**Background**

Bagging plants for feed, cement and fertiliser still stack many sacks by hand. A packaging-machine dealer wants a palletizing robot arm for sacks in its catalogue, complete with stand and gripper. The maker is a machine builder that buys its raw castings. It cannot grind gear teeth and will not pay for permanent metal moulds or dies at this volume.

**Goals**

- Carry 130 kg, gripper included, at a reach of 3,210 mm.
- Handle paper and woven sacks of 25 to 50 kg, 200 to 360 mm wide and 100 to 200 mm thick, and keep them level.
- Stack 400 sacks an hour, two shifts a day.
- Set sacks down 200 to 1,800 mm above the floor, 1,600 to 2,400 mm from the robot's vertical axis, on any side.

**Constraints**

- 300 robots a year, at a works cost of about €65,000 each.
- Empty pallets run through under the robot: keep a passage 1,100 mm wide and 600 mm high. All feet must lie within 2,100 by 1,400 mm.
- No more than 2,500 kg on the hall floor, without load.
- Sacks arrive on rollers of 50 mm diameter at 70 mm pitch, with free space at both roller ends.
- The tool face follows ISO 9409-1-125-6-M10, so that customers can fit other grippers.
- A separate control cabinet supplies servo power at 200 V and control power at 24 V. Compressed air comes at 6 bar.
- Abrasive dust, 0 to 40 °C, indoors.
- Hard stops to ISO 10218-1 on the main axes, good for full speed, load and reach.

---

**A sack at arm's length**

The gripper will weigh about 60 kg, so a 50 kg sack leaves 20 kg of the rating. The worst static case is the full 130 kg with the lower arm level. The worst moving case is a full-speed waist swing at full reach. At 400 sacks an hour a cycle lasts 9 s.

**Motors at the shoulder, not at the elbow**

Lengths of 1,200 mm for the lower arm and 1,600 mm for the forearm, with offsets of 250 mm at the waist and 255 mm at the wrist, give 3,212 mm with 150° between the arms.

A gantry would cover the pallets, but its columns would stand outside the permitted feet. A motor and reducer at the elbow would be simple, but they weigh about 90 kg and add 90 × 9.81 × 1.2 = 1,060 N m at the shoulder. I therefore put the forearm's drive on the shoulder line. It turns a 420 mm crank, and a push rod pulls the forearm's equally long tail.

Payload, forearm, wrist and their links then act on the shoulder at the elbow: (130 + 170) × 9.81 × 1.2 = 3,530 N m. With the lower arm itself I estimate 4,380 N m. An iron forearm would add over 100 kg, or 1,180 N m, so it is cast in A356. The lower arm hangs closer in and is ductile iron.

**One motor, used three times**

Waist, shoulder and crank use the same 5.5 kW motor, with 35 N m rated and 87 N m peak.

- Shoulder and crank: 35 × 161 × 0.8 is 4,500 N m, which the reducer's rating limits to 4,400. The peak is 11,000 N m, the speed 115°/s.
- Waist: 37.5 in the reducer times 96/24 in the gears is 150 to 1, for 4,200 N m rated, 10,400 N m peak and 130°/s.
- Flange: a 2 kW motor through 51 to 1 gives 385 N m and 400°/s. Gripper, sack and the motor's own rotor come to about 10 kg m², so rated torque reaches full speed in about 0.2 s.

The crank needs only about 3,100 N m. The cost aim decides for the larger drive there too: one motor and one arm reducer, bought in quantity, instead of two of each.

The waist gears run at 12 m/s on the pitch line. They are bought hardened and ground.

**Links that keep the sack level**

The payload sits 255 mm ahead of the wrist pivot. With the wrist's own weight that makes about 480 N m. A tilt drive like the flange's gives 385 N m and adds 19 kg at the wrist. Two passive parallelograms do the job instead: a bowed link holds a bell crank upright, and an upper rod carries that attitude to the wrist. The lower link bows round the shoulder's motor plate.

The push rod is loaded hardest. At peak torque and 30° between the arms it carries 11,000 / (0.42 × sin 30°) = 52 kN. Its ends run on 40 mm taper bearings; the levelling links have 30 mm ones. The crank pin sees 52,000 × 21 / 6,280 = 174 MPa at its bearing shoulder, so it is 42CrMo4. Fatigue and the notch of the 0.8 mm fillet there are still to be worked out.

**A portal over the pallet track**

Two concrete piers, each 0.3 × 1.1 × 1.5 m, would weigh 2.4 t and use up the floor limit. A welded portal of 150 × 5 square tube weighs about 680 kg. It leaves 1,270 mm between the soles and 697 mm under the aprons.

The top of the portal is at 1,550 mm and the shoulder at 2,350 mm. The gripper holds a sack's underside 739 mm below the wrist pivot. The lowest, farthest sack then puts the lower arm 89° forward, of the 95° available.

**A full turn that still has a stop**

A fixed post and a dog would take their own widths out of the full turn. Here the turret's dog tips a lever against a crash damper, 2° past each end of ±180°. Full speed, reach and load bring an estimated 7.1 kJ. At 120 kN that takes 59 of the damper's 65 mm. The dog then pushes with 90 kN about 0.37 m from the axis, which is 33 kN m, or 9 kN sideways on each leg. That push runs aslant to the tube, with 4,700 and 7,700 N on its sides. Taken as hinged at the floor, a leg sees 12,400 × 1,470 / 135,700 = 134 MPa in a corner at its top. The arm's weight and tipping moment and the weld must be added before that is judged against S235's 235 MPa.

Polyurethane buffers stop the shoulder, the crank and the angle between the arms.

**Forks between the rollers**

Suction cups leak on woven, dusty sacks. Two forks of seven 12 mm tines at 70 mm pitch reach between the rollers instead, with 4 mm free on each side. A rod couples the forks. Two 63 mm cylinders hold them shut: 2 forks × 2 cylinders × 1,570 N × 85 mm = 534 N m, against an estimated 256 N m from a swung 50 kg sack. A check valve and double-solenoid valves keep the grip if air or power fails. How long the trapped air holds is to be tested.

The side guides slide from 408 to 168 mm apart and are set by hand when the sack changes. The hold-down pad covers thicknesses from 237 to 77 mm.

**Sand moulds, plate and bar**

At 300 a year a sand pattern pays and a metal mould is ruled out. Base, turret, arms, crank, push rod, bowed link and wrist housing are sand castings with 1.5° draft and 4 mm of machining stock. Opposed bearing seats are bored in one clamping where their axes must agree. Sheet brackets and boxes are laser-cut and folded; shafts and pins are turned. Motors, reducers, gears, bearings, seals, cylinders and valves are bought.

**Cables through the waist**

The harness rises through a tube of 88 mm bore. Between clamps 580 mm apart it hangs loose and takes the 180° each way, or 310° a metre. A conduit follows the lower arm and forearm to a box on the wrist. The loop round the flange wears first, so it has its own plug and hose union there.

**Building and greasing it**

The pedestal is anchored first, then come base, waist reducer and turret. Lower arm and crank go onto their reducers, and motor plates and motors close the cheeks. The push rod goes onto the crank's pin. Forearm, wrist, levelling links and gripper follow, then the covers. Grease enters on each reducer's motor side and leaves through a plug at its output. Gauge pins in reamed holes zero the axes. The encoders' backup cell is changed from outside.

**Check against the brief**

- Payload 130 kg with gripper: not shown. The level arm needs an estimated 4,380 of 4,400 N m, which leaves nothing for error; gripper and a 50 kg sack, at 110 kg, need 235 N m less. The moving parts must be weighed, and unless that frees a real margin the shoulder needs a balancer or a larger drive. The reducers' bearings under the tipping moment: to be tested.
- Reach: met, at 3,212 mm. The buffers touch at 151°, so the 150° limit has little room to move. The wrist housing therefore holds the tool 255 mm ahead of the pivot; with 250 the arm would fall 3 mm short.
- Sack sizes: met, 168 to 408 mm wide and 77 to 237 mm thick. Grip on 50 kg sacks: to be tested. Level carrying: met by the two parallelograms.
- 400 sacks an hour: to be tested. At peak torque a 90° swing takes about 1.3 s.
- Set-down heights and distances: 89° of 95° in the worst corner, to be checked again with the shoulder's larger buffer; all round: met, ±180°.
- Passage: met, 1,270 by 697 mm. Feet: met, 1,870 by 1,250 mm.
- Floor load: met, at an estimated 2,060 kg. That is 12% over my own budget of 1,840 kg, so either the castings or that figure must change.
- Roller pitch: met, 70 mm. Tool face: met, six M10 on a 125 mm circle. Supplies: met, at 200 V, 24 V and 6 bar.
- Hard stops: with the drives cut off, waist and crank aren't proven yet. The waist's 7.1 of 7.8 kJ is too close for an estimate, and its dampers are single-use; the crank's 1.1 of 1.3 kJ is the forearm's and leaves out the motor's rotor. With a motor still pushing both are missed, as the margins are only 0.7 and 0.2 kJ: at peak torque the waist's motor adds 10.4 × 7.1 / 33 = 2.2 kJ, and the crank's uses up its margin in about 1°, as it does on the like buffers between the arms. The shoulder is missed going forward: buffer and brake stop the loaded arm from about 97°/s, not 115, and the turret's front wall takes the rest. Going back it is missed too: the round buffer takes 1 kJ, and the arm brings up to 1.7 kJ. Before release the waist needs dampers with more travel and a lever that still bars the dog at the end of it, and shoulder, crank and the angle between the arms need larger buffers, which cost some range but must leave the shoulder its 89° forward and the arms their 150°. All must be worked out and tested for full speed, load and reach, with the motor pushing and no help from the brake.
- Dust, temperature and two-shift life: to be tested. The arm's pivots have lip seals, but the forks' 6005 bearings have none and must be changed for sealed ones.
- 300 a year: met by the choice of processes, without metal moulds or ground teeth of our own.
- Works cost: not costed; purchases and our own hours must still be added up against the €65,000. Shared drives, sand castings and passive levelling serve it.

One more limit: the crank's full 134° is usable only if the shoulder moves too, because the arms must stay between 30° and 150° apart.

The model that follows still has the weaker stops, and can't be released with them.

design.py (build123d, millimetres) builds the pieces and their assembly, and ends with product, the parts list, where each made piece names the folder of its shop programs. Its other words: bodies: what moves as one, the first standing still; joins: how the copies of a body hold; joints: a tree, each at 0 in the pose drawn; stops: copies that meet at the end of a range; loops: pins that close a linkage; couples: gears, screws, belts and cables; followers: pushed along until they touch; order: each copy with the way it comes from, and how far; show: about six seconds of the product at work; stands: false if it is held, hung or bolted down; mounted: what a wall, door or bench holds; pushed: stays until it is moved on; yearly: how many are made in a year; spec: the ratings, loads, sizes and flows of such a product; drives: what moves each axis; tools: tool points with their payload; unit: two parts of one bought reducer or screw; harnesses: wires and cables with their ends, holds and runs, cut to length. Part 1 of 5:

FILE: design.py
"""Four-axis palletizing robot, 130 kg at 3210 mm, on a portal pedestal, with a pneumatic fork gripper for sacks."""

import math
from dataclasses import dataclass, replace
from functools import cache

from build123d import *


CUT = Mode.SUBTRACT
CENTRE = ((0, 0),)
DRAFT = 1.5  # on all sand patterns; the pattern maker's R6 fillets, where bosses meet walls, are left out
STOCK = 4  # machining stock on castings
PITCH = {3: 0.5, 4: 0.7, 5: 0.8, 6: 1, 8: 1.25, 10: 1.5, 12: 1.75, 16: 2, 20: 2.5, 24: 3}
CLEAR = {3: 3.4, 4: 4.5, 5: 5.5, 6: 6.6, 8: 9, 10: 11, 12: 13.5, 16: 17.5, 20: 22}
HEAD = {3: 5.5, 4: 7, 5: 8.5, 6: 10, 8: 13, 10: 16, 12: 18, 16: 24}
KEY = {3: 2.5, 4: 3, 5: 4, 6: 5, 8: 6, 10: 8, 12: 10, 16: 14}
PRESS, ALLOY_PRESS = 0.05, 0.09  # bearing seats are bored H7 on a size so much under: P7 in iron and steel, R7 in cast aluminium, which grows when warm
CONE_PRESS = 0.02  # k6: the cones on crank pin and bell pivot are drawn on by a stud in the end thread
PILOT_PLAY = 0.02  # off the reducers' spigots: h6 in H7
SUNK = 2.24  # ISO 10642 head, in diameters
SHIM = 1  # picked at assembly for the bearings' preload, so that the screws draw up solid
LID_PLAY = 0.8  # of a folded cover over its box
GREASE_WAY, PORT_DEEP = 6, 11  # grease goes in on the motor's side of each reducer and leaves through its output face
ZERO_D = 10  # each axis is zeroed by a gauge pin in a pair of reamed holes


# ---------------------------------------------------------------- sketches and features


def polar(radius, angle, about=(0, 0)):
    return (about[0] + radius * math.cos(math.radians(angle)), about[1] + radius * math.sin(math.radians(angle)))


def circle_of(count, d, start=0, about=(0, 0)):
    return [polar(d / 2, start + 360 * k / count, about) for k in range(count)]


def grid(xs, ys):
    return [(x, y) for x in xs for y in ys]


def both(value):
    return (-value, value)


def belt(circles, inset=0.0):
    """The outline round circles (x, y, r), anticlockwise; a negative r is a hollow."""
    runs = []
    for (x0, y0, r0), (x1, y1, r1) in zip(circles, circles[1:] + circles[:1]):
        side = math.degrees(math.atan2(y1 - y0, x1 - x0) - math.acos((r0 - r1) / math.hypot(x1 - x0, y1 - y0)))
        runs.append(Edge.make_line(polar(r0 - inset, side, (x0, y0)), polar(r1 - inset, side, (x1, y1))))
    arcs = [Edge.make_tangent_arc(a @ 1, a % 1, b @ 0) for a, b in zip(runs, runs[1:] + runs[:1])]
    return Face(Wire([edge for pair in zip(runs, arcs) for edge in pair]))


def rounded(*corners):
    """The circles that round the corners (x, y, r) of an anticlockwise polygon."""
    circles = []
    for before, (x, y, r), after in zip(corners[-1:] + corners[:-1], corners, corners[1:] + corners[:1]):
        a, b = (Vector(p[0] - x, p[1] - y).normalized() for p in (before, after))
        turn = b.cross(a).Z
        centre = Vector(x, y) + (a + b) * (r / abs(turn))
        circles.append((centre.X, centre.Y, math.copysign(r, turn)))
    return circles


def oblong(width, height, r, at=(0, 0)):
    return [(at[0] + i * (width / 2 - r), at[1] + j * (height / 2 - r), r) for i, j in ((1, -1), (1, 1), (-1, 1), (-1, -1))]


def slab(circles, z0, z1, parting=None, edge=0):
    """An outline from z0 to z1, drafted away from the parting, with rounded edges."""
    levels = sorted({z0, z1} if parting is None else {z0, z1, min(max(parting, z0), z1)})
    with BuildPart() as body:
        sections = []
        for z in levels:
            inset = 0 if parting is None else abs(z - min(max(parting, z0), z1)) * math.tan(math.radians(DRAFT))
            shape = belt(circles, inset) if len(circles) > 1 else Pos(circles[0][:2]) * Face(Wire.make_circle(circles[0][2] - inset))
            sections.append(Pos(0, 0, z) * shape)
        if parting is None:
            extrude(sections[0], z1 - z0, dir=(0, 0, 1))
        else:
            loft(sections, ruled=True)
        if edge:
            ends = body.faces().sort_by(Axis.Z)
            fillet([e for face, z in ((ends[0], z0), (ends[-1], z1)) if z != parting for e in face.edges()], edge)
    return body.part


def girder(rows, walls=0):
    """A chamfered box section lofted through rows: two points of the side view, half the width, the chamfer. With a wall, or one for each row: its room."""
    sections = []
    for (a, b, half, bevel), wall in zip(rows, walls if isinstance(walls, tuple) else [walls] * len(rows)):
        a, b = Vector(a), Vector(b)
        deep, half, bevel = (b - a).length / 2 - wall, half - wall, bevel - 0.4 * wall
        lean = deep - (half - bevel) * math.tan(math.radians(DRAFT + 1))
        side = [(lean - bevel, -half, 9), (lean, bevel - half, 9), (deep, 0, 40), (lean, half - bevel, 9), (lean - bevel, half, 9)]
        plane = Plane((a + b) / 2, x_dir=b - a, z_dir=(b - a).cross(Vector(0, 0, 1)))
        sections.append(plane * belt(rounded(*side, *[(-u, -v, r) for u, v, r in side])))
    with BuildPart() as body:
        loft(sections, ruled=True)
    return body.part


def disc(d, z0, z1, at=CENTRE, mode=Mode.ADD, plane=Plane.XY):
    with Locations(*[plane.location * Pos(x, y, (z0 + z1) / 2) for x, y in at]):
        Cylinder(d / 2, abs(z1 - z0), mode=mode)


def block(xs, ys, zs, mode=Mode.ADD):
    with Locations([tuple(sum(span) / 2 for span in (xs, ys, zs))]):
        Box(*(abs(span[1] - span[0]) for span in (xs, ys, zs)), mode=mode)


def hexagon(flats, z0, z1, mode=Mode.ADD):
    extrude(Face(Wire.make_polygon([(*p, z0) for p in circle_of(6, flats / math.cos(math.pi / 6))])), z1 - z0, dir=(0, 0, 1), mode=mode)


def half_section(*points):
    """A sketch to revolve, from (diameter, z)."""
    return Face(Wire.make_polygon([(d / 2, 0, z) for d, z in points]))


def spun(corners, plane=Plane.XY):
    """A cast body of revolution from corners (radius, z, rounding), anticlockwise from the axis and back to it."""
    with BuildPart() as body:
        with BuildSketch(Plane.XZ) as section:
            Polygon(*[c[:2] for c in corners], align=None)
            for radius, z, r in corners:
                if r:
                    fillet(section.vertices().sort_by_distance((radius, z, 0))[0], r)
        revolve(axis=Axis.Z)
    return plane.location * body.part


@dataclass
class Holes:
    """Like holes whose mouths lie at z on a plane and look along it (way 1) or against it.
    kind: drill, tap, ream, flat (flat-bottomed), seat (finished to H7), face (a faced pad) or groove."""

    at: list
    z: float
    way: int
    kind: str
    d: float
    depth: float
    through: bool = False
    mouth: float = 0  # diameter of a countersink or lead-in
    inner: float = 0  # diameter that a groove leaves standing, or of the cored hole in a seat or face
    plane: Plane = None

    def seats(self, lift=0):
        flip = Rot(0 if self.way > 0 else 180, 0, 0)
        return [(self.plane or Plane.XY).location * Pos(x, y, self.z) * flip * Pos(0, 0, lift) for x, y in self.at]

    @property
    def core(self):
        return round((self.d - PITCH[self.d]) * 20) / 20

    @property
    def drilled(self):
        return self.depth + (0 if self.through else 2.5 * PITCH[self.d])

    def section(self):
        axis = self.inner if self.kind == "groove" else 0
        top = [(self.mouth, 0), (self.d, (self.d - self.mouth) / 2)] if self.mouth else [(self.d, 0)]
        end = [(self.core, -self.depth), (self.core, -self.drilled)] if self.kind == "tap" and not self.through else []
        wall = [*top, (self.d, -self.depth), *end]
        return half_section((axis, 0), *wall, (axis, wall[-1][1]))


def tapped(at, z, way, m, depth, **more):
    return Holes(at, z, way, "tap", m, depth, **more)


def passing(at, z, way, m, depth, sunk=False, **more):
    return Holes(at, z, way, "drill", CLEAR[m], depth, through=True, mouth=SUNK * m if sunk else 0, **more)


def seat(at, z, way, d, depth, lead=1, **more):
    return Holes(at, z, way, "seat", d, depth, mouth=d + 2 * lead if lead else 0, **more)


def faced(at, z, way, d, **more):
    return Holes(at, z + way * STOCK, way, "face", d, STOCK, **more)


def grease_port(at, z, way, sunk=2, **more):
    """A spot face, and the M8 thread under it."""
    return [Holes([at], z, way, "flat", 18, sunk, **more), tapped([at], z - way * sunk, way, 8, PORT_DEEP, **more)]


def machine(*groups):
    for holes in groups:
        with Locations(*holes.seats()):
            add(Solid.revolve(holes.section(), 360, Axis.Z), mode=CUT)


@dataclass
class Turned:
    """Steps (diameter, from z, to z) outside and in a through bore; every outer corner is chamfered, and a change of fit has a ramp."""

    outside: list
    inside: list = ()
    edge: float = 0.8

    def contour(self, bore=False):
        steps, way, points = self.inside if bore else self.outside, -1 if bore else 1, []
        for k, (d, z0, z1) in enumerate(steps):
            drops = [way * (d - steps[n][0]) / 2 if 0 <= n < len(steps) else self.edge for n in (k - 1, k + 1)]
            low, high = (min(self.edge, drop) for drop in drops)
            points += [(d - 2 * way * low, z0), (d, z0 + (low if low > 0.05 else 2))] if low > 0 else [(d, z0)]
            points += [(d, z1 - (high if high > 0.05 else 2)), (d - 2 * way * high, z1)] if high > 0 else [(d, z1)]
        return points

    def section(self):
        inside = self.contour(True) or [(0, self.outside[0][1]), (0, self.outside[-1][2])]
        return half_section(*self.contour(), *inside[::-1])


@dataclass
class Folded:
    """A sheet on z = 0 with flanges folded up at a radius of one thickness: outside sizes, and each flange's height by its side's angle."""

    width: float
    height: float
    t: float
    flanges: dict
    lap: float = 0  # by which the flanges run on past their bends, to close the corners

    def reach(self, side):
        return (self.height if side % 180 else self.width) / 2

    def flat(self, side):
        return self.reach(side) - 2 * self.t * (side % 360 in self.flanges)

    def wall(self, side):
        """The plane of a flange's outer face: x along the bend, y up from the sheet."""
        return Plane(polar(self.reach(side), side), x_dir=polar(1, side + 90), z_dir=polar(1, side))


def fold(sheet):
    t = sheet.t
    block((-sheet.flat(180), sheet.flat(0)), (-sheet.flat(270), sheet.flat(90)), (0, t))
    for side, high in sheet.flanges.items():
        with BuildSketch() as flange:
            with Locations((0, 2 * t)):
                Circle(2 * t)
                Circle(t, mode=CUT)
                Rectangle(2 * t, 2 * t, align=(Align.MIN, Align.MAX), mode=Mode.INTERSECT)
            with Locations((t, 2 * t)):
                Rectangle(t, high - 2 * t, align=Align.MIN)
        start, end = sheet.flat(side - 90), sheet.flat(side + 90)
        extrude(Rot(0, 0, side) * Pos(sheet.flat(side), -start) * Rot(90, 0, 0) * flange.sketch, start + end, dir=polar(1, side + 90))
        if sheet.lap:
            with Locations(sheet.wall(side)):
                block((-start - sheet.lap, end + sheet.lap), (2 * t, high), (-t, 0))


# ---------------------------------------------------------------- axes and pose

BASE_Z = 1550  # top of the pedestal
SHOULDER_OUT, SHOULDER_UP = 250, 800
LOWER_ARM, FOREARM, TAIL = 1200, 1600, 420
WRIST_OUT, TOOL_DROP = 255, 220
REAR_PIN, FRONT_PIN = polar(385, 159), polar(355, 40)  # the two levelling parallelograms
ARM_ANGLE, FOREARM_ANGLE = 70, -25  # from level
CELL_ANGLE = 48  # pedestal, base and gripper are square to the conveyors

SHOULDER_AT = (SHOULDER_OUT, BASE_Z + SHOULDER_UP)
ELBOW_AT = polar(LOWER_ARM, ARM_ANGLE, SHOULDER_AT)
WRIST_AT = polar(FOREARM, FOREARM_ANGLE, ELBOW_AT)


# ---------------------------------------------------------------- reducers and motors, bought


@dataclass
class Reducer:
    """A two-stage cycloidal reducer; its output face lies on z = 0."""

    case: list  # outside steps
    flange: tuple  # diameter, from z, to z
    ring: list  # places of the case's bolts
    ring_m: int
    output_d: float
    length: float  # of the carrier
    pins_d: float  # circle of the ring pins
    ball: float
    cranks_d: float  # circle of the three eccentric shafts
    sun_d: float  # the spur gears are drawn to their pitch circles
    posts_d: float  # circle of the carrier's bolts
    post_angles: tuple
    post_m: int
    input_bearing: tuple  # bore, outside, width
    dowels: list  # places of the output's pins, which bear the torque of an emergency stop
    dowel_d: float
    outlet: tuple  # place of the grease hole in the output face
    keepers: list = ()  # places of the small screws that hold the case until its ring of bolts is in

    @property
    def bolts(self):
        return [polar(self.posts_d / 2, post + angle) for post in POSTS for angle in self.post_angles]

    @property
    def rows(self):
        """Heights of the two rows of balls."""
        return (0.25 * self.length, 0.9 * self.length)

    @property
    def discs(self):
        return (0.36 * self.length, 0.585 * self.length)

    @property
    def gears(self):
        return (self.length + 1, self.length * 1.15)

    @property
    def seat_d(self):
        return self.pins_d - 3.5 * self.ball

    @property
    def track_d(self):
        return self.pins_d - 1.75 * self.ball

    @property
    def throw(self):
        return self.ball / 8


RING_PINS, POSTS = 40, (60, 180, 300)
WAIST_RING_D = 545
WAIST_RV = Reducer([(505, 10, 120), (520, 20, 85)], (570, 35, 70), [polar(WAIST_RING_D / 2, a) for a in (*range(-30, 31, 15), *range(90, 211, 15), 240, 255, 270)], 12, 444, 106, 470, 18, 300, 145, 356, (-9, 0, 9), 16, (130, 165, 18),
                   circle_of(3, 304, 60), 16, polar(178, 210))
ARM_RV = Reducer([(310, 10, 120), (325, 70, 120)], (385, 95, 120), circle_of(24, 356, 7.5), 12, 270, 106, 292, 14, 170, 49, 210, (-15, 0, 15), 16, (30, 55, 13), circle_of(3, 160, 60), 16, polar(105, 210), circle_of(4, 356, 45))
WRIST_RV = Reducer([(170, 5, 63), (160, 63, 68)], (206, 48, 63), circle_of(12, 190, 15), 8, 140, 52, 152, 8, 88, 25, 104, (-17, 17), 10, (12, 28, 8), [polar(52, 180)], 10, (25, 0), circle_of(2, 190))
OUTPUT_SPIGOT, DRIVE_PIN_IN = 5, 25  # how far an output's spigot and its pins go into the casting
DOWEL_D, DOWEL_IN = 10, 10  # captive between two blind holes; beside a spigot or another dowel it is a diamond pin, which takes up the error of their spacing
WAIST_RATIO, ARM_RATIO, WRIST_RATIO = 37.5, 161, 51


@dataclass
class Motor:
    """An AC servo motor; its flange face lies on z = 0, its shaft points to -z and its sockets to -y."""

    square: float
    flange: float
    spigot: float
    bolts_d: float
    m: int
    shaft_d: float
    shaft: float
    key: tuple  # width, height, length
    body: float
    cap_d: float
    length: float
    bearing: tuple
    seal: tuple  # bore, outside, width; it lies in the spigot and keeps the reducer's grease from windings and brake
    socket_d: float

    @property
    def bolts(self):
        return circle_of(4, self.bolts_d, 45)

    @property
    def keyway(self):
        """From the axis to the floor of a hub's keyway."""
        return self.shaft_d / 2 + KEY_PROUD * self.key[1] + 0.3

    @property
    def stack(self):
        return (0.24 * self.body, 0.58 * self.body)

    @property
    def shield(self):
        """Where the rear bearing's wall begins; the brake lies behind it."""
        return 0.68 * self.body

    @property
    def power_socket(self):
        return (0, -self.square / 2 - 14, self.body - 0.8 * self.socket_d)

    @property
    def encoder_socket(self):
        return (0, -self.cap_d / 2 - 12, (self.body + self.length) / 2)


BIG_MOTOR = Motor(180, 20, 114.3, 200, 12, 35, 60, (10, 8, 40), 225, 110, 290, (45, 85, 19), (45, 62, 8), 40)
SMALL_MOTOR = Motor(130, 12, 110, 145, 8, 22, 45, (6, 6, 28), 160, 80, 200, (30, 62, 16), (30, 47, 7), 20)
SHAFT_SHOULDER, SPIGOT_FACE = 12, 4  # below the flange face
KEY_PROUD = 3 / 8  # of the key's height
ARM_KEEPERS = passing(ARM_RV.keepers, ARM_RV.flange[2], 1, 8, ARM_RV.flange[2] - ARM_RV.flange[1], sunk=True)
WRIST_KEEPERS = tapped(WRIST_RV.keepers, WRIST_RV.flange[2], 1, 5, WRIST_RV.flange[2] - WRIST_RV.flange[1], through=True)


def make_reducer_case(rv, *keepers, tapped_ring=False):
    with BuildPart() as case:
        for d, z0, z1 in (*rv.case, rv.flange):
            disc(d - PILOT_PLAY, z0, z1)
        machine(*keepers)
        disc(rv.pins_d, 0, 2 * rv.length, mode=CUT)
        for z in rv.rows:  # outer races of the main bearings
            revolve(half_section(*[(rv.track_d + a * rv.ball, z + b * rv.ball) for a, b in ((1.8, -0.55), (1.8, 0.55), (0.6, 0.55), (0.6, 0.42), (1.44, 0), (0.6, -0.42), (0.6, -0.55))]))
        disc(rv.ball / 2, rv.discs[0], 0.79 * rv.length, circle_of(RING_PINS, rv.pins_d, 4.5))
        disc(rv.ring_m if tapped_ring else CLEAR[rv.ring_m], *rv.flange[1:], rv.ring, CUT)
    return case.part


def carrier_posts(rv, play=0):
    span = rv.post_angles[-1]
    with BuildSketch() as posts:
        for post in POSTS:
            SlotArc(Edge.make_circle(rv.posts_d / 2, start_angle=post - span, end_angle=post + span), 1.5 * rv.post_m + 2 * play)
        if rv.dowel_d > DOWEL_D:  # the large pins are driven through the posts
            with Locations(*rv.dowels):
                Circle(rv.dowel_d + 2 + play)
    return posts.sketch


def make_reducer_carrier(rv, tapped_face=False):
    with BuildPart() as carrier:
        disc(rv.output_d - PILOT_PLAY, 0, rv.rows[0] - 0.55 * rv.ball - 0.5)
        disc(rv.seat_d, 0, 0.35 * rv.length)
        extrude(carrier_posts(rv), rv.length)
        disc(rv.seat_d, 0.8 * rv.length, rv.length)
        disc(rv.input_bearing[1], 0, rv.length, mode=CUT)
        disc(2 * rv.ball, 0.15 * rv.length, rv.length, circle_of(3, rv.cranks_d), CUT)
        disc(rv.post_m if tapped_face else CLEAR[rv.post_m], 0, 2.5 * rv.post_m if tapped_face else rv.length, rv.bolts, CUT)
        disc(rv.dowel_d, 0, DOWEL_IN + 2 if tapped_face else rv.length, rv.dowels, CUT)
        disc(GREASE_WAY, 0, rv.discs[0], [rv.outlet], CUT)
    return carrier.part


def make_cycloid_disc(rv):
    with BuildPart() as wheel:  # one lobe fewer than there are pins; the lobes stand just clear of them
        tips = rv.pins_d - rv.ball / 2 - 2 * rv.throw - 0.6
        disc(tips, 0, 0.205 * rv.length)
        disc(rv.ball, 0, rv.length, circle_of(RING_PINS - 1, tips + rv.ball - 4 * rv.throw), CUT)
        disc(rv.input_bearing[1], 0, rv.length, mode=CUT)
        disc(3 * rv.ball, 0, rv.length, circle_of(3, rv.cranks_d), CUT)
        extrude(carrier_posts(rv, rv.throw + 0.5), rv.length, mode=CUT)
    return wheel.part


def make_eccentric_shaft(rv):
    with BuildPart() as shaft:
        disc(2 * rv.ball, 0.15 * rv.length, rv.gears[1])
        for z, way in zip(rv.discs, (1, -1)):  # the two eccentrics with their needle cages
            disc(3 * rv.ball, z, z + 0.205 * rv.length, [(way * rv.throw, 0)])
        disc(rv.cranks_d - rv.sun_d - 1, *rv.gears)
    return shaft.part


def make_main_bearing(rv):
    with BuildPart() as bearing:  # inner race and balls
        revolve(half_section(*[(rv.track_d + a * rv.ball, b * rv.ball) for a, b in ((-1.75, -0.55), (-0.6, -0.55), (-0.6, 0.55), (-1.75, 0.55))]))
        with PolarLocations(rv.track_d / 2, 24, 7.5):
            Sphere(rv.ball / 2, rotation=(0, 90, 0))
    return bearing.part


def keyway(motor, z0, z1):
    block((0, motor.keyway), both(motor.key[0] / 2), (z0, z1), CUT)


def make_input_gear(rv, motor, face):
    bore, _, width = rv.input_bearing
    with BuildPart() as gear:  # bored and keyed for the motor, whose flange lies at face
        disc(bore, rv.length - width - 4, rv.gears[0])
        disc(bore + 4, rv.length - width - 1.55, rv.length - width - 0.05)  # circlip
        disc(bore + 4, rv.length + 0.05, rv.gears[0])
        disc(rv.sun_d, rv.gears[0], face - motor.shaft)
        disc(motor.shaft_d + 16, face - motor.shaft - 2, face - SHAFT_SHOULDER)
        machine(seat(CENTRE, face - SHAFT_SHOULDER, 1, motor.shaft_d, motor.shaft - SHAFT_SHOULDER + 0.5))
        keyway(motor, face - motor.shaft, face)
    return gear.part


def make_ball_bearing(bore, outside, width, play=0.06):
    with BuildPart() as bearing:
        low, high = bore + 0.3 * (outside - bore), bore + 0.7 * (outside - bore)
        side = [(bore + play, 0), (low, 0), (low, 1), (high, 1), (high, 0), (outside, 0)]
        revolve(half_section(*side, *[(d, width - z) for d, z in side[::-1]]))
    return bearing.part


def make_motor_housing(motor):
    size, (bore, outside, width) = motor.square, motor.bearing
    with BuildPart() as housing:
        with BuildSketch():
            Rectangle(size, size)
            Circle(motor.bolts_d / 2 + motor.m + 2, mode=Mode.INTERSECT)
        extrude(amount=motor.body)
        with BuildSketch(Plane.XY.offset(motor.flange)):  # the corners are fluted for the screws
            with PolarLocations(motor.bolts_d / 2 + 2 * motor.m, 4, 45):
                SlotCenterToCenter(4 * motor.m, 2.4 * motor.m)
        extrude(amount=motor.body, mode=CUT)
        with BuildSketch(Plane.XY.offset(motor.flange + 18)):  # the stator's frame lies in from the end shields
            Rectangle(2 * size, 2 * size)
            Rectangle(size - 6, size - 6, mode=CUT)
        extrude(amount=motor.shield - motor.flange - 18, mode=CUT)
        revolve(Turned([(motor.spigot - 0.03, -SPIGOT_FACE, 1)]).section())
        disc(0.84 * size, width + 6, motor.shield, mode=CUT)
        disc(0.78 * size, motor.shield + width, motor.body - 5, mode=CUT)
        disc(outside, 6, motor.shield + width, mode=CUT)
        disc(bore + 1, -SPIGOT_FACE, motor.body, mode=CUT)
        disc(motor.seal[1], -SPIGOT_FACE, motor.seal[2] - SPIGOT_FACE, mode=CUT)
        disc(CLEAR[motor.m], 0, motor.flange, motor.bolts, CUT)
        _, y, z = motor.power_socket
        block(both(0.7 * motor.socket_d), (y + 10, y + 16), (z - 0.7 * motor.socket_d, z + 0.7 * motor.socket_d))
        disc(motor.socket_d, -y - 12, -y, [(0, z)], plane=Plane.XZ)
    return housing.part


def make_motor_stator(motor):
    (z0, z1), size = motor.stack, motor.square
    with BuildPart() as stator:
        disc(0.84 * size, z0, z1)
        revolve(Turned([(0.78 * size, z0 - 0.08 * motor.body, z1 + 0.08 * motor.body)], edge=5).section())  # end windings
        disc(0.5 * size + 1.5, 0, motor.body, mode=CUT)
    return stator.part


def make_motor_rotor(motor):
    (bore, _, width), (wide, high, long) = motor.bearing, motor.key
    with BuildPart() as rotor:
        revolve(Turned([(motor.shaft_d, -motor.shaft, -SHAFT_SHOULDER), (bore, -SHAFT_SHOULDER, motor.body - 8), (10, motor.body - 8, motor.body + 20)]).section())
        disc(bore + 8, width + 6.1, motor.shield - 0.1)
        disc(0.5 * motor.square, *motor.stack)  # magnets
        disc(0.58 * motor.square, motor.shield + width + 0.5, motor.shield + width + 5)  # brake disc
        disc(10, -motor.shaft, 22 - motor.shaft, mode=CUT)
        with BuildSketch(Plane.YZ.offset(motor.shaft_d / 2 - (1 - KEY_PROUD) * high)):
            with Locations((0, -(motor.shaft + SHAFT_SHOULDER) / 2)):
                SlotOverall(long, wide, rotation=90)
        extrude(amount=high, mode=CUT)
    return rotor.part


def make_motor_key(motor):
    wide, high, long = motor.key
    with BuildPart() as key:
        with BuildSketch(Plane.YZ.offset(motor.shaft_d / 2 - (1 - KEY_PROUD) * high)):
            with Locations((0, -(motor.shaft + SHAFT_SHOULDER) / 2)):
                SlotOverall(long, wide, rotation=90)
        extrude(amount=high)
    return key.part


def make_motor_brake(motor):
    z = motor.shield + motor.bearing[2]
    with BuildPart() as brake:  # springs press the armature on the disc; the 24 V coil lifts it
        disc(0.74 * motor.square, z, motor.body - 5)
        disc(0.6 * motor.square, z, z + 5.3, mode=CUT)
        disc(motor.bearing[0] + 6, z, motor.body, mode=CUT)
        disc(8, z + 10, motor.body, circle_of(6, 0.5 * motor.square), CUT)
    return brake.part


def make_motor_encoder(motor):
    z, d = motor.body, 0.72 * motor.cap_d
    with BuildPart() as encoder:  # scanning head, and its board on three posts
        disc(d, z, z + 16)
        disc(5, z, z + 24, circle_of(3, d - 10))
        disc(d + 8, z + 24, z + 25.6)
        block(both(7), both(7), (z + 25, z + 28))
        disc(10.2, z, z + 22, mode=CUT)
    return encoder.part


def make_encoder_cap(motor):
    _, y, z = motor.encoder_socket
    with BuildPart() as cap:
        disc(motor.cap_d, motor.body, motor.length)
        fillet(cap.edges().sort_by(Axis.Z)[-1], 6)
        disc(14, 0, -y, [(0, z)], plane=Plane.XZ)
        disc(motor.cap_d - 8, motor.body, motor.length - 4, mode=CUT)
    return cap.part


# ---------------------------------------------------------------- standard parts


@dataclass
class Taper:
    """A taper roller bearing; the back of its cup lies on z = 0."""

    bore: float
    outside: float
    width: float
    cup: float
    cone: float
    roller: float
    rollers: int
    lean: float  # of the rollers' axes
    apex: float  # height at which the raceways' cones meet
    reach: float  # from there to a roller's middle


ROD_BEARING = Taper(30, 55, 17, 13, 17, 5.9, 19, 14.06, -76.84, 87.45)  # 32006
CRANK_BEARING = Taper(40, 68, 19, 14.5, 19, 6.7, 22, 14.27, -96.3, 108.5)  # 32008
WRIST_BEARING = Taper(50, 90, 21.75, 17, 20, 9.4, 20, 14.12, -127.99, 143.47)  # 30210
ELBOW_BEARING = Taper(70, 125, 26.25, 21, 24, 12.9, 20, 14.14, -179.92, 199.5)  # 30214
RACEWAY = 16  # degrees from the axis
CORD, GROOVE_WIDE, GROOVE_DEEP = 3.55, 5, 2.7  # O-rings, squeezed 24%


def make_bearing_cup(b):
    track = lambda z: 2 * (z - b.apex) * math.tan(math.radians(RACEWAY)) + 0.08
    with BuildPart() as cup:
        revolve(half_section((track(0), 0), (b.outside - 2, 0), (b.outside, 1), (b.outside, b.cup), (track(b.cup), b.cup)))
    return cup.part


def make_bearing_cone(b):
    taper, long = math.tan(math.radians(RACEWAY - b.lean)), 0.68 * b.cone
    face, low, high = (b.width - share * b.cone for share in (1, 0.87, 0.19))
    race = lambda z: 2 * (z - b.apex) * math.tan(math.radians(2 * b.lean - RACEWAY)) + 0.1
    cage, flare = (b.bore + b.outside) / 4 + 0.2 * b.roller, 0.41 * b.cone * math.tan(math.radians(b.lean))
    with BuildPart() as cone:
        with Locations((0, 0, (low + high) / 2)):
            Cone(cage - flare, cage + flare, 0.82 * b.cone)
            Cone(cage - flare - 0.12 * b.roller, cage + flare - 0.12 * b.roller, 0.82 * b.cone, mode=CUT)
        with Locations(*[Rot(0, 0, 360 * k / b.rollers) * Pos(0, 0, b.apex) * Rot(0, b.lean, 0) * Pos(0, 0, b.reach) for k in range(b.rollers)]):
            Cone((b.reach - long / 2) * taper, (b.reach + long / 2) * taper, long)
        small, large = race(low) + 0.24 * b.roller, race(high) + 0.7 * b.roller
        revolve(half_section((b.bore, face), (small, face), (small, low), (race(low), low), (race(high), high), (large, high), (large, b.width), (b.bore + 2, b.width), (b.bore, b.width - 1)))
    return cone.part


def make_lip_seal(bore, outside, width):
    with BuildPart() as seal:
        lip, rim = bore + 0.3 * (outside - bore), bore + 0.7 * (outside - bore)
        revolve(half_section((bore + 1, width), (outside, width), (outside, 0), (rim, 0), (rim, width - 2), (lip, width - 2), (lip, 1), (bore, 1), (bore, 2.5)))
    return seal.part


def make_ring(bore, outside, width):
    with BuildPart() as ring:
        disc(outside, 0, width)
        disc(bore, 0, width, mode=CUT)
    return ring.part


def make_o_ring(bore, cord=CORD):
    with BuildPart() as ring:
        Torus((bore + cord) / 2, cord / 2)
    return ring.part


def o_groove(at, z, way, bore, **more):
    return Holes(at, z, way, "groove", bore + 2 * GROOVE_WIDE, GROOVE_DEEP, inner=bore, **more)


def make_cap_screw(m, length):
    with BuildPart() as screw:
        revolve(half_section((0, -length), (m - 1, -length), (m, 0.5 - length), (m, 0), (HEAD[m], 0), (HEAD[m], 0.9 * m), (HEAD[m] - 0.2 * m, m), (0, m)))
        hexagon(KEY[m], 0.45 * m, m, CUT)
    return screw.part


def make_sunk_screw(m, length):
    with BuildPart() as screw:
        revolve(half_section((0, -length), (m - 1, -length), (m, 0.5 - length), (m, (1 - SUNK) * m / 2), (SUNK * m, 0), (0, 0)))
        hexagon(0.62 * m, -0.44 * m, 0, CUT)
    return screw.part


def make_button_screw(m, length):
    with BuildPart() as screw:
        revolve(half_section((0, -length), (m - 1, -length), (m, 0.5 - length), (m, 0), (1.75 * m, 0), (1.75 * m, 0.1 * m), (1.4 * m, 0.35 * m), (0.85 * m, 0.55 * m), (0, 0.55 * m)))
        hexagon(0.62 * m, 0.2 * m, m, CUT)
    return screw.part


def make_hex_bolt(m, length):
    with BuildPart() as bolt:
        disc(m, -length, 0)
        hexagon(1.5 * m, 0, 0.625 * m)
    return bolt.part


def make_nut(m, flats, high):
    with BuildPart() as nut:
        hexagon(flats, 0, high)
        disc(m, 0, high, mode=CUT)
    return nut.part


def make_dowel(d, length):
    with BuildPart() as dowel:
        revolve(Turned([(d, 0, length)], edge=0.6).section())
    return dowel.part


def make_diamond_pin(d, length, shank_d, shank):
    with BuildPart() as pin:  # pressed in up to its shoulder (r6 in H7); the head is relieved along x, toward the round dowel
        revolve(Turned([(shank_d + 0.03, 0, shank), (d, shank, length)], edge=0.6).section())
        with BuildSketch(Plane.XY.offset(shank)):
            Circle(d)
            Polygon((0.36 * d, 0), (0, 0.72 * d), (-0.36 * d, 0), (0, -0.72 * d), align=None, mode=CUT)
        extrude(amount=length, mode=CUT)
    return pin.part


def make_drain_screw():
    with BuildPart() as plug:  # its sealing ring lies captive under the collar
        revolve(Turned([(8, -8, 0), (14, 0, 4)], edge=0.5).section())
        hexagon(4, 0.5, 4, CUT)
    return plug.part


def make_grease_nipple():
    with BuildPart() as nipple:
        revolve(half_section((0, -7), (8, -7), (8, 4), (4.5, 5), (4.5, 7), (6.5, 8), (6.5, 9.5), (3.5, 11.5), (0, 11.5)))
        hexagon(11, 0, 4)
    return nipple.part


def make_eye_bolt():
    with BuildPart() as bolt:  # DIN 580 M24
        revolve(half_section((0, -36), (24, -36), (24, 0), (50, 0), (50, 8), (30, 18), (0, 18)))
        with Locations((0, 0, 47)):
            Torus(35, 10, rotation=(90, 0, 0))
    return bolt.part


MAIN_BUFFER, BUFFER_STUD = (80, 60, 12), 16  # diameter, height, thread
# At full speed and load the forearm carries 1.1 kJ about the crank's axis; a block takes 1.3 kJ in half its height.
BLOCK, BLOCK_HIGH, BLOCK_PLATE, BLOCK_SCREWS = (140, 50), 68, 8, grid(both(45), [0])
WIDE_BLOCK = (140, 70)
DAMPER_D, DAMPER_LONG, DAMPER_WALL = 60, 100, 5


def make_buffer(d, high, m):
    with BuildPart() as buffer:
        revolve(half_section((0, -BUFFER_STUD), (m, -BUFFER_STUD), (m, 0), (d, 0), (d, high - 8), (d - 12, high), (0, high)))
    return buffer.part


def block_seat(at, facing, z=0, crosswise=False):
    """The plane that a block buffer stands on, from its middle and its direction in the side view."""
    return Plane((*at, z), x_dir=(0, 0, 1) if crosswise else polar(1, facing - 90), z_dir=polar(1, facing))


def make_block_buffer(size=BLOCK):
    with BuildPart() as buffer:
        extrude(belt(oblong(*size, 6)), BLOCK_HIGH)
        chamfer(buffer.faces().sort_by(Axis.Z)[-1].edges(), 3)
        disc(15, BLOCK_PLATE, BLOCK_HIGH, BLOCK_SCREWS, CUT)
        disc(CLEAR[8], 0, BLOCK_PLATE, BLOCK_SCREWS, CUT)
    return buffer.part


def make_crash_damper():
    bore, cap = DAMPER_D - 2 * DAMPER_WALL, DAMPER_LONG - DAMPER_WALL
    with BuildPart() as damper:  # a tube that folds up at an even force between two caps; it is renewed after a crash
        revolve(Turned([(12, -BUFFER_STUD, 0), (DAMPER_D, 0, DAMPER_LONG)]).section())
        disc(bore, DAMPER_WALL, cap, mode=CUT)
        disc(6, 0, DAMPER_D, [(0, cap - 6)], CUT, Plane.XZ)
    return damper.part


def make_grommet(bore, hole, wall):
    with BuildPart() as grommet:
        revolve(Turned([(hole + 5, -wall - 4, -wall), (hole, -wall, 0), (hole + 8, 0, 4)], [(bore, -wall - 4, 4)], 1.5).section())
    return grommet.part


CONDUIT_D, WAIST_BUNDLE_D, TRUNK_D, BUNDLE_D, BRANCH_D = 34.5, 27, 23, 16, 13  # corrugated conduit NW 29; bundles for the whole arm, three motors, the wrist and one motor
CLAMP_SCREWS, CLAMP_EAR, CLAMP_UP = 56, 8, 22


def clamp_holes(at, along):
    return [polar(CLAMP_SCREWS / 2, along + side, at) for side in both(90)]


def make_conduit_clamp(d, up=CLAMP_UP):
    with BuildPart() as clamp:
        block(both(12), both(CLAMP_SCREWS / 2 + 8), (0, CLAMP_EAR))
        block(both(12), both(d / 2 + 4), (0, up))
        disc(d + 8, -12, 12, [(0, up)], plane=Plane.YZ)
        disc(d, -12, 12, [(0, up)], CUT, Plane.YZ)
        disc(CLEAR[6], 0, CLAMP_EAR, clamp_holes((0, 0), 0), CUT)
    return clamp.part


# ---------------------------------------------------------------- pedestal: a welded portal over the pallet track

PORTAL_WIDE, PORTAL_DEEP = 1720, 1100
TUBE, TUBE_WALL, TUBE_CORNER = 150, 5, 10
SOLE, SOLE_T = 300, 20
TOP_T, TOP_LIP, TOP_WINDOW = 15, 12, 460
TABLE, TABLE_WINDOW, TABLE_T = oblong(730, 920, 40), oblong(630, 690, 30), 48  # a frame under the base, milled flat after welding
PORTAL_TOP = BASE_Z - TABLE_T - TOP_T
LEG_LONG = PORTAL_TOP - SOLE_T
LEG_X, LEG_Y = (PORTAL_WIDE - TUBE) / 2, (PORTAL_DEEP - TUBE) / 2
BEAM_LONG, TIE_LONG = PORTAL_WIDE - 2 * TUBE, PORTAL_DEEP - 2 * TUBE
LOW_TIE_Z = 300
APRON_HIGH, APRON_T, APRON_BACK = 640, 4, 30
ANCHORS = passing(grid(both(115), both(115))[1:3], SOLE_T, 1, 20, SOLE_T)
BASE_BOLTS = grid((-305, -205, 205, 305), both(400))
BASE_DOWELS, BASE_DOWEL_D, DIAMOND_SHANK, BASE_DOWEL_IN = [(-255, -400), (255, 400)], 16, 12, 25  # a round one, and a diamond pin that takes up the error of their spacing
TABLE_HOLES = [tapped(BASE_BOLTS, TABLE_T, 1, 20, 32), *[Holes([at], TABLE_T, 1, "ream", d, BASE_DOWEL_IN) for at, d in zip(BASE_DOWELS, (BASE_DOWEL_D, DIAMOND_SHANK))]]


def make_portal_tube(length):
    with BuildPart() as tube:
        with BuildSketch():
            RectangleRounded(TUBE, TUBE, TUBE_CORNER)
            RectangleRounded(TUBE - 2 * TUBE_WALL, TUBE - 2 * TUBE_WALL, TUBE_CORNER - TUBE_WALL, mode=CUT)
        extrude(amount=length)
    return tube.part


def make_leg():
    return make_portal_tube(LEG_LONG)


def make_portal_beam():
    return make_portal_tube(BEAM_LONG)


def make_portal_tie():
    return make_portal_tube(TIE_LONG)


def make_sole_plate():
    with BuildPart() as plate:
        extrude(belt(oblong(SOLE, SOLE, 10)), SOLE_T)
        machine(ANCHORS)
    return plate.part


def make_top_plate():
    with BuildPart() as plate:
        extrude(belt(oblong(PORTAL_WIDE + 2 * TOP_LIP, PORTAL_DEEP + 2 * TOP_LIP, TOP_LIP)), TOP_T)
        disc(TOP_WINDOW, 0, TOP_T, mode=CUT)  # reach to the harness from below
    return plate.part


def make_apron():
    with BuildPart() as apron:
        extrude(belt(oblong(BEAM_LONG, APRON_HIGH, 8)), APRON_T)
    return apron.part


def make_table_plate():
    with BuildPart() as plate:
        extrude(belt(TABLE), TABLE_T)
        extrude(belt(TABLE_WINDOW), TABLE_T, mode=CUT)
        machine(*TABLE_HOLES)
    return plate.part


# ---------------------------------------------------------------- base; its front is -y

BASE_TOP, BASE_FOOT, BASE_BOSS, BASE_DECK = 250, 18, 35, 222
BASE_FLATS, BASE_ROOM_FLATS = 660, 596  # across the octagon
BASE_PLAN = rounded((-355, -450, 45), (-150, -450, 45), (-110, -365, 40), (110, -365, 40), (150, -450, 45), (355, -450, 45),
                    (355, 450, 45), (150, 450, 45), (110, 365, 40), (-110, 365, 40), (-150, 450, 45), (-355, 450, 45))
RECESS, RECESS_FLOOR = oblong(220, 146, 25, (0, 128)), 308
BASE_BACK = Plane((0, 336, 128), x_dir=(-1, 0, 0), z_dir=(0, 1, 0))  # seat of the connector plate
PANEL, PANEL_T = oblong(262, 188, 10), 4
GASKET_T, PANEL_SPACER = 6, (6.4, 10, 4)  # the spacers let the foam be squeezed by a third
PANEL_SCREWS = [*grid(both(120), both(72)), *grid([0], both(83))]
STAND_AT, STAND_SCREWS = (84, 0), grid([96], both(28))  # of a harness stand, from the waist's axis
BASE_DRAIN = grease_port(WAIST_RV.outlet, BASE_DECK, -1)
# The waist's end stop: a lever stands on the base's right side, and the turret's dog tips it against a crash damper 2 degrees past each end of the range
# Full speed, reach and load, 7.1 kJ with the rotor, use 59 of the damper's 65 mm: 90 kN on the dog, 38 kN on the pivot. With the damper solid the lever still bars the dog.
STOP_SIDE, STOP_BOSS_LONG = Plane((-357, 0, 40), x_dir=(0, -1, 0), z_dir=(-1, 0, 0)), 72
STOP_BELLY, STOP_HORN, STOP_SWING, STOP_PLATE_T = (0, 215, 40), (33, 296, 12), 16, 25
STOP_PIVOT_D, STOP_PIVOT_IN, STOP_PIVOT_LONG = 24, 23.5, 50  # 1.5 of end play takes up the plate's tolerance
STOP_LUG_Y, STOP_LUG_Z, DAMPER_Z = polar(STOP_BELLY[1], STOP_SWING)[1] + STOP_BELLY[2] + DAMPER_LONG, (194, BASE_TOP + OUTPUT_SPIGOT + STOCK), 228
STOP_LUG = rounded((-405, STOP_LUG_Y, 3), (-324, STOP_LUG_Y, 15), (-324, 122, 6), (-297, 122, 6), (-160, 259, 6), (-180, 279, 6), (-335, 285, 40), (-405, 240, 12))
DAMPER_TAPS = [tapped([(STOP_SIDE.origin.X - 13, DAMPER_Z)], -way * STOP_LUG_Y, way, 12, 20, plane=Plane.XZ) for way in (1, -1)]
STOP_PIVOT_HOLES = [seat(CENTRE, 0, 1, STOP_PIVOT_D, STOP_PIVOT_IN, 0.5, plane=STOP_SIDE), tapped(CENTRE, -STOP_PIVOT_IN, 1, 20, 31, plane=STOP_SIDE)]
RIM_R = 300  # of the holes under the rim of the turret's foot
TUBE_D, TUBE_FLANGE = 100, (152, BASE_TOP - 10, BASE_TOP)
TUBE_SCREWS = circle_of(4, 132, 45)
BASE_GROOVE = o_groove(CENTRE, BASE_TOP, 1, 400)
TUBE_GROOVE = o_groove(CENTRE, TUBE_FLANGE[1], 1, 109)
BASE_EARTH = tapped([(-60, 205)], BASE_DECK, -1, 6, 12)
BASE_CUTS = [
    faced(CENTRE, BASE_TOP + OUTPUT_SPIGOT, 1, 490, inner=430),
    seat(CENTRE, BASE_TOP + OUTPUT_SPIGOT, 1, WAIST_RV.output_d, OUTPUT_SPIGOT, inner=90),
    seat(CENTRE, BASE_TOP, 1, TUBE_FLANGE[0] + 1, 10, inner=90),
    seat(CENTRE, TUBE_FLANGE[1], 1, TUBE_D, 18, through=True, inner=90),
    BASE_GROOVE, TUBE_GROOVE,
    tapped(WAIST_RV.bolts, BASE_TOP, 1, 16, 28), Holes(WAIST_RV.dowels, BASE_TOP, 1, "ream", WAIST_RV.dowel_d, DRIVE_PIN_IN),
    Holes([WAIST_RV.outlet], BASE_TOP, 1, "drill", GREASE_WAY, 15), *BASE_DRAIN, Holes([(0, RIM_R)], BASE_TOP - 8, 1, "ream", ZERO_D, 12),
    tapped(TUBE_SCREWS, TUBE_FLANGE[1], 1, 6, 12),
    faced(BASE_BOLTS, BASE_BOSS, 1, 46),
    passing(BASE_BOLTS, BASE_BOSS, 1, 20, BASE_BOSS),
    Holes(BASE_DOWELS, BASE_BOSS + STOCK, 1, "ream", BASE_DOWEL_D, BASE_BOSS + STOCK, through=True),
    faced(CENTRE, 0, 1, 76, plane=STOP_SIDE), *STOP_PIVOT_HOLES,
]
BASE_TAPS = [tapped([(y, -x) for x, y in STAND_SCREWS], BASE_DECK, -1, 6, 12), BASE_EARTH, tapped(PANEL_SCREWS, 0, 1, 6, 14, plane=BASE_BACK), *DAMPER_TAPS]


def octagon(flats, r):
    return rounded(*[(*p, r) for p in circle_of(8, flats / math.cos(math.pi / 8), 22.5)])


@cache
def base_body():
    with BuildPart() as body:
        add(slab(BASE_PLAN, -STOCK, BASE_FOOT, -STOCK, 6))
        add(slab(octagon(BASE_FLATS, 60), -STOCK, BASE_TOP - 8, -STOCK, 10))
        add(slab([(0, 0, 240)], BASE_DECK, BASE_TOP + 5 + STOCK, BASE_DECK))
        add(slab([(0, 0, WAIST_RV.output_d / 2 - STOCK)], BASE_TOP + STOCK, BASE_TOP + 20, BASE_TOP + 20), mode=CUT)
        for at in grid(both(255), both(400)):
            add(slab(oblong(170, 72, 32, at), 0, BASE_BOSS + STOCK, 0, 5))
    return body.part


@cache
def base_room():
    with BuildPart() as room:
        add(slab(octagon(BASE_ROOM_FLATS, 60), -STOCK, BASE_DECK, -STOCK, 14))
        add(slab([(0, 0, TUBE_D / 2 - STOCK + 1)], BASE_DECK, BASE_TOP + 50, 0))
        for post in POSTS:  # bosses under the reducer's bolts and pins
            add(Rot(0, 0, post) * slab(oblong(72, 110, 22, (WAIST_RV.posts_d / 2 - 11, 0)), BASE_DECK - 16, BASE_TOP, BASE_TOP, 8), mode=CUT)
        add(STOP_SIDE.location * slab([(0, 0, 26)], -STOP_BOSS_LONG, 0, edge=6), mode=CUT)
    return room.part


def base_recess(side):
    """The recess in one of the eight sides; the rear one is a window."""
    return Rot(0, 0, side) * Rot(90, 0, 0) * slab(RECESS, RECESS_FLOOR - 40 * (side == 180), 345, 345, 10)


@cache
def base_casting():
    with BuildPart() as casting:
        add(base_body())
        add(BASE_BACK.location * slab(PANEL, -30, 0))
        add(base_room(), mode=CUT)
        add([base_recess(side) for side in range(0, 360, 45)], mode=CUT)
        add(STOP_SIDE.location * slab([(0, 0, 36)], STOP_SIDE.origin.X + RECESS_FLOOR - 4, STOCK))
        lug = slab(STOP_LUG, *STOP_LUG_Z)
        add([lug, lug.mirror(Plane.XZ)])
    return casting.part


def make_base():
    with BuildPart() as base:
        add(base_casting())
        split(bisect_by=Plane.XY)
        machine(*BASE_CUTS, *BASE_TAPS)
    return base.part


STOP_FLANK = [STOP_BELLY, (57, 249, -25), STOP_HORN]  # undercut, so that the dog pushes level and can't ride up
STOP_LEVER = [(0, 0, 32), *STOP_FLANK, *[(-x, y, r) for x, y, r in STOP_FLANK[::-1]]]
STOP_LEVER_BORE = seat(CENTRE, STOP_PLATE_T, 1, STOP_PIVOT_D, STOP_PLATE_T, 0.5, through=True)
# The dog lies along x from the waist's axis.
DOG_ANGLE, DOG_HOLES = 90, [15 * k - 37.5 for k in range(6)]
DOG_SCREWS = passing([polar(RIM_R, angle) for angle in DOG_HOLES], 0, -1, 12, STOP_PLATE_T)
DOG_FLANK = [(0, 0, RIM_R + 18), (346, 55, -30)]
DOG = [(*polar(RIM_R + 3, -41), 15.5), *[(x, -y, r) for x, y, r in DOG_FLANK], (377, 0, 25), *DOG_FLANK[::-1], (*polar(RIM_R + 3, 41), 15.5), (0, 0, 14 - RIM_R)]


def make_stop_lever():
    with BuildPart() as lever:  # it leans on the damper that it was last tipped to
        extrude(belt(STOP_LEVER), STOP_PLATE_T, dir=(0, 0, 1))
        machine(STOP_LEVER_BORE)
    return lever.part


def make_stop_dog():
    with BuildPart() as dog:
        extrude(belt(DOG), STOP_PLATE_T, dir=(0, 0, 1))
        machine(DOG_SCREWS)
    return dog.part


def make_shoulder_screw():
    with BuildPart() as screw:
        revolve(Turned([(20, -27, 0), (STOP_PIVOT_D - 0.05, 0, STOP_PIVOT_LONG), (36, STOP_PIVOT_LONG, STOP_PIVOT_LONG + 16)], edge=0.4).section())
        hexagon(12, STOP_PIVOT_LONG + 7, STOP_PIVOT_LONG + 16, CUT)
    return screw.part


# Connector plate and battery board
SOCKETS = [((-46, -36), 130), ((76, -36), 70)]  # place and screw pitch of the heavy-duty sockets: size 24B for power, 6B for signals
SOCKET_BACK, SOCKET_LEVER = 16, [(0, 16, 6), (0, 36, 5), (-33, 30, 6)]  # the lever's pivot, hook and grip
AIR_INLET, UNION_ENDS, EARTH_STUD = (-88, 46), (-22, 12), (-88, 12)
BOARD_AT, BOARD, BOARD_T, STANDOFF = (0, 36), (130, 60), 1.6, 12
BOARD_HOLES = grid(both(60), both(25))
CELL_AT, CELL_THREAD, CELL_BACK = (87, 42), 32, 52  # the backup cell is changed from outside, while the controller feeds the encoders


def moved(points, by):
    return [(x + by[0], y + by[1]) for x, y in points]


def socket_screws(pitch):
    return grid(both(pitch / 2), both(16))


PANEL_TAPS = [tapped([p for at, pitch in SOCKETS for p in moved(socket_screws(pitch), at)], PANEL_T, 1, 4, PANEL_T, through=True), tapped([EARTH_STUD], PANEL_T, 1, 6, PANEL_T, through=True)]

def make_connector_plate():
    with BuildPart() as plate:
        extrude(belt(PANEL), PANEL_T)
        for at, pitch in SOCKETS:
            extrude(belt(oblong(pitch - 18, 35, 3, at)), PANEL_T, mode=CUT)
        disc(16.5, 0, PANEL_T, [AIR_INLET], CUT)
        disc(CELL_THREAD + 0.5, 0, PANEL_T, [CELL_AT], CUT)
        disc(CLEAR[6], 0, PANEL_T, PANEL_SCREWS, CUT)
        disc(CLEAR[3], 0, PANEL_T, moved(BOARD_HOLES, BOARD_AT), CUT)
        machine(*PANEL_TAPS)
    return plate.part


def make_connector_gasket():
    with BuildPart() as gasket:
        extrude(belt(PANEL), GASKET_T)
        extrude(Pos(0, -BASE_BACK.origin.Z) * belt(RECESS), GASKET_T, mode=CUT)
        disc(PANEL_SPACER[1] + 0.4, 0, GASKET_T, PANEL_SCREWS, CUT)
    return gasket.part


def make_battery_board():
    with BuildPart() as board:
        extrude(belt(oblong(*BOARD, 2)), BOARD_T)
        disc(3.2, 0, BOARD_T, BOARD_HOLES, CUT)
    return board.part


def make_base_socket(pitch):
    with BuildPart() as socket:
        add(slab(oblong(pitch + 10, 43, 4), 0, 4))
        add(slab(oblong(pitch - 10, 43, 6), 0, 29))
        add(slab(oblong(pitch - 20, 33, 3), -SOCKET_BACK, 0))
        disc(8, *both(pitch / 2 - 1), [(0, 16)], plane=Plane.YZ)
        for side in both(1):  # one locking lever, drawn shut: it turns on the short ends and opens downward
            add(Plane.YZ.location * slab(SOCKET_LEVER, *sorted(side * (pitch / 2 - inset) for inset in (4.8, 3.8))))
        disc(10, *both(pitch / 2 - 4), [SOCKET_LEVER[-1][:2]], plane=Plane.YZ)
        add(slab(oblong(pitch - 18, 35, 3), 16, 29), mode=CUT)
        disc(CLEAR[4], 0, 4, socket_screws(pitch), CUT)
    return socket.part


def make_cell_holder():
    with BuildPart() as holder:  # with its screw cap, which has a slot for a coin
        revolve(Turned([(CELL_THREAD - 2, -CELL_BACK, -14), (CELL_THREAD, -14, 0), (38, 0, 3), (35, 3, 14)]).section())
        block(both(11), both(1.2), (11, 14), CUT)
    return holder.part


def make_air_inlet():
    with BuildPart() as union:
        hexagon(22, 0, UNION_ENDS[1])
        disc(16, UNION_ENDS[0], 0)
        disc(6, *UNION_ENDS, mode=CUT)
    return union.part


# ---------------------------------------------------------------- waist drive, heights above the base's underside

MODULE, GEAR_TEETH, PINION_TEETH = 3, 96, 24
BACKLASH = 0.06  # off each gear; the pitch line runs at 12 m/s, so the pair comes from the reducer's maker with its flanks ground after hardening
WAIST_MOTOR_ANGLE, WAIST_MOTOR_Z = 225, 492
WAIST_MOTOR_AT = polar(MODULE * (GEAR_TEETH + PINION_TEETH) / 2, WAIST_MOTOR_ANGLE)
GEAR_Z, GEAR_WIDE, GEAR_BORE, WAIST_INPUT_LOW = 431, 26, 125, 16
GEAR_SCREWS = passing(circle_of(8, 160), GEAR_WIDE, 1, 8, GEAR_WIDE, sunk=True)
CABLE_TUBE = Turned([(TUBE_D - 0.03, BASE_DECK - 4, TUBE_FLANGE[1]), TUBE_FLANGE, (TUBE_D, BASE_TOP, 498)], [(88, BASE_DECK - 4, 498)], 2)
CABLE_TUBE_HOLES = passing(TUBE_SCREWS, BASE_TOP, 1, 6, 10, sunk=True)
CENTRE_GEAR = Turned([(MODULE * (GEAR_TEETH + 2), 0, GEAR_WIDE)], [(GEAR_BORE, 0, GEAR_WIDE)])
PINION_LONG, PINION_WIDE = 50, 30
PINION = Turned([(MODULE * (PINION_TEETH + 2), 0, PINION_WIDE), (58, PINION_WIDE, PINION_LONG)], [(BIG_MOTOR.shaft_d, 0, PINION_LONG)])
PINION_Z = -SHAFT_SHOULDER - PINION_LONG  # on the motor


def gear_outline(teeth):
    """Involute teeth of 20 degrees, one of them on +x."""
    pitch = MODULE * teeth / 2
    base, root, tip = pitch * math.cos(math.radians(20)), pitch - 1.25 * MODULE, pitch + MODULE + 0.2
    roll = lambda r: math.degrees(math.tan(a := math.acos(min(base / r, 1))) - a)
    half = lambda r: 90 / teeth - math.degrees(BACKLASH / 2 / pitch) + roll(pitch) - roll(r)
    radii = (max(root, base), pitch, tip)
    edges = []
    for k in range(teeth):
        at = 360 * k / teeth
        for way in (-1, 1):
            edges.append(Edge.make_three_point_arc(*[polar(r, at + way * half(r)) for r in radii]))
            if base > root:
                edges.append(Edge.make_line(*[polar(r, at + way * half(base)) for r in (root, base)]))
        edges.append(Edge.make_line(polar(tip, at - half(tip)), polar(tip, at + half(tip))))
        edges.append(Edge.make_line(polar(root, at + half(root)), polar(root, at + 360 / teeth - half(root))))
    return Face(Wire(edges))


def make_cable_tube():
    with BuildPart() as tube:
        revolve(CABLE_TUBE.section())
        machine(CABLE_TUBE_HOLES)
    return tube.part


def make_centre_gear():
    with BuildPart() as gear:
        revolve(CENTRE_GEAR.section())
        extrude(gear_outline(GEAR_TEETH), GEAR_WIDE, dir=(0, 0, 1), mode=Mode.INTERSECT)
        machine(GEAR_SCREWS)
    return gear.part


def make_waist_pinion():
    with BuildPart() as pinion:
        revolve(PINION.section())
        extrude(gear_outline(PINION_TEETH), PINION_LONG, dir=(0, 0, 1), mode=Mode.INTERSECT)
        keyway(BIG_MOTOR, 0, PINION_LONG)
    return pinion.part


def make_waist_input_sleeve():
    rv, top = WAIST_RV, GEAR_Z - BASE_TOP
    with BuildPart() as sleeve:  # the hollow reducer's sun gear, with a flange for the centre gear
        disc(rv.input_bearing[0], 6, top)
        disc(rv.input_bearing[0] + 9, 8, WAIST_INPUT_LOW - 0.05)  # lock nut
        disc(rv.input_bearing[0] + 9, rv.length + 0.05, rv.gears[0])
        disc(rv.sun_d, *rv.gears)
        disc(184, top - 18, top)
        disc(GEAR_BORE - 0.02, top, top + 12)
        disc(TUBE_D + 6, 0, top + 12, mode=CUT)
        disc(8, top - 18, top, GEAR_SCREWS.at, CUT)
    return sleeve.part


# ---------------------------------------------------------------- rod ends: four alike and two heavier ones on the push rod, insides
# Links are built in their side view: x along the link, z toward the robot's right.

EYE_D, EYE_LONG, EYE_RIB = 88, 60, 4
LUG, LUG_GAP, WASHER_T = 45, 5, 7  # a pin's z = 0 is its eye's middle; the lug lies below
CONE_Z = EYE_RIB / 2 + ROD_BEARING.width
LUG_Z = -EYE_LONG / 2 - LUG_GAP
ROD_PIN = Turned([(29.98, LUG_Z - LUG + 1, LUG_Z), (40, LUG_Z, -CONE_Z), (ROD_BEARING.bore, -CONE_Z, CONE_Z - SHIM)])
# The push rod bears 52 kN when the crank's drive gives its peak with 30 or 150 degrees between the arms; its pin is pressed into the crank.
PUSH_CONE_Z, PUSH_SEAT_D, PUSH_SEAT_LONG, PUSH_FILLET = EYE_RIB / 2 + CRANK_BEARING.width, 50, 70, 0.8
PUSH_PIN = Turned([(PUSH_SEAT_D + PRESS, LUG_Z - PUSH_SEAT_LONG + 1, LUG_Z), (62, LUG_Z, LUG_Z + 3.5), (50, LUG_Z + 3.5, -PUSH_CONE_Z), (CRANK_BEARING.bore + CONE_PRESS, -PUSH_CONE_Z, PUSH_CONE_Z - SHIM)])
PUSH_PIN_TAPS = [tapped(CENTRE, PUSH_PIN.outside[-1][2], 1, 10, 21), tapped(CENTRE, PUSH_PIN.outside[0][1], -1, 10, 21)]
MEDIUM_WASHER = Turned([(51, 0, WASHER_T)], edge=0.5)
ROD_PIN_TAPS = [tapped(CENTRE, CONE_Z - SHIM, 1, 10, 21), tapped(CENTRE, LUG_Z - LUG + 1, -1, 10, 21)]
PIN_WASHER = Turned([(40, 0, WASHER_T)], edge=0.5)  # the outer seal runs on its rim
PIN_WASHER_HOLE = passing(CENTRE, WASHER_T, 1, 10, WASHER_T, sunk=True)
BOW_Z, UPPER_ROD_Z = 281, 186  # planes of the levelling links, which pass outside the turret's cheek, the elbow's fork and the forearm; the push rod stands in the middle


def eye_cuts(at, bearing=ROD_BEARING):
    deep = (EYE_LONG - EYE_RIB) / 2
    seats = [seat(at, way * EYE_LONG / 2, way, bearing.outside - PRESS, deep) for way in (1, -1)]
    return [faced(at, EYE_LONG / 2, 1, EYE_D + 4), faced(at, -EYE_LONG / 2, -1, EYE_D + 4), *seats, seat(at, EYE_RIB / 2, 1, bearing.outside - 7, EYE_RIB, 0, through=True)]


def lug_cuts(at, z, way, d=100, back=52):
    """A pin's bore, from the face at z that its collar bears on."""
    return [faced([at], z, way, d), seat([at], z, way, 30, LUG, through=True), faced([at], z - way * LUG, -way, back)]


def make_rod_pin():
    with BuildPart() as pin:
        revolve(ROD_PIN.section())
        machine(*ROD_PIN_TAPS)
    return pin.part


def make_crank_pin():
    with BuildPart() as pin:
        revolve(PUSH_PIN.section())
        roots = [(round(d / 2, 2), z) for d, z, _ in PUSH_PIN.outside[2:]]
        fillet([edge for edge in pin.edges().filter_by(GeomType.CIRCLE) if (round(edge.radius, 2), round(edge.arc_center.Z, 2)) in roots], PUSH_FILLET)
        machine(*PUSH_PIN_TAPS)
    return pin.part


def make_medium_washer():
    with BuildPart() as washer:
        revolve(MEDIUM_WASHER.section())
        machine(PIN_WASHER_HOLE)
    return washer.part


def make_pin_washer():
    with BuildPart() as washer:
        revolve(PIN_WASHER.section())
        machine(PIN_WASHER_HOLE)
    return washer.part


def make_end_cover(d, wide, skin=2.5):
    with BuildPart() as cover:
        revolve(half_section((0, 0), (d - 2, 0), (d, -1), (d, -wide), (d - 5, -wide), (d - 5, -skin), (0, -skin)))
    return cover.part


ROD_ENDS = [(0, 0), (LOWER_ARM, 0)]
ROD_CUTS = eye_cuts(ROD_ENDS)
PUSH_ROD_CUTS = eye_cuts(ROD_ENDS, CRANK_BEARING)
BOW = [(0, 0, 29), (440, -125, -356), (LOWER_ARM, 0, 28), (440, -70, 369)]
PUSH_ROD = [(0, 10, 32), (LOWER_ARM, 10, 32)]  # the shank lies toward the rear of its eyes, clear of the lower arm


def rod_casting(outline, thick):
    with BuildPart() as casting:
        add(slab(outline, -thick / 2, thick / 2, 0, 7))
        for at in ROD_ENDS:
            add(slab([(*at, EYE_D / 2)], -EYE_LONG / 2 - STOCK, EYE_LONG / 2 + STOCK, 0, 6))
    return casting.part


def bowed_link_casting():
    return rod_casting(BOW, 32)


def push_rod_casting():
    return rod_casting(PUSH_ROD, 36)


def make_bowed_link():
    with BuildPart() as link:  # the bow clears the shoulder when the arm lies forward
        add(bowed_link_casting())
        machine(*ROD_CUTS)
    return link.part


def make_push_rod():
    with BuildPart() as rod:
        add(push_rod_casting())
        machine(*PUSH_ROD_CUTS)
    return rod.part


ROD_TUBE_D, ROD_TUBE_WALL, ROD_TUBE_END = 48.3, 3.2, 38
ROD_COPES = Holes([(0, 0), (FOREARM, 0)], EYE_LONG / 2, 1, "drill", EYE_D, EYE_LONG, through=True)
ROD_VENTS = Holes([(180, 0), (FOREARM - 180, 0)], ROD_TUBE_D / 2, 1, "drill", 6, 8, through=True)
ROD_EYE = Turned([(EYE_D, *both(EYE_LONG / 2))], [(ROD_BEARING.outside - PRESS, -EYE_LONG / 2, -EYE_RIB / 2), (48, *both(EYE_RIB / 2)), (ROD_BEARING.outside - PRESS, EYE_RIB / 2, EYE_LONG / 2)])
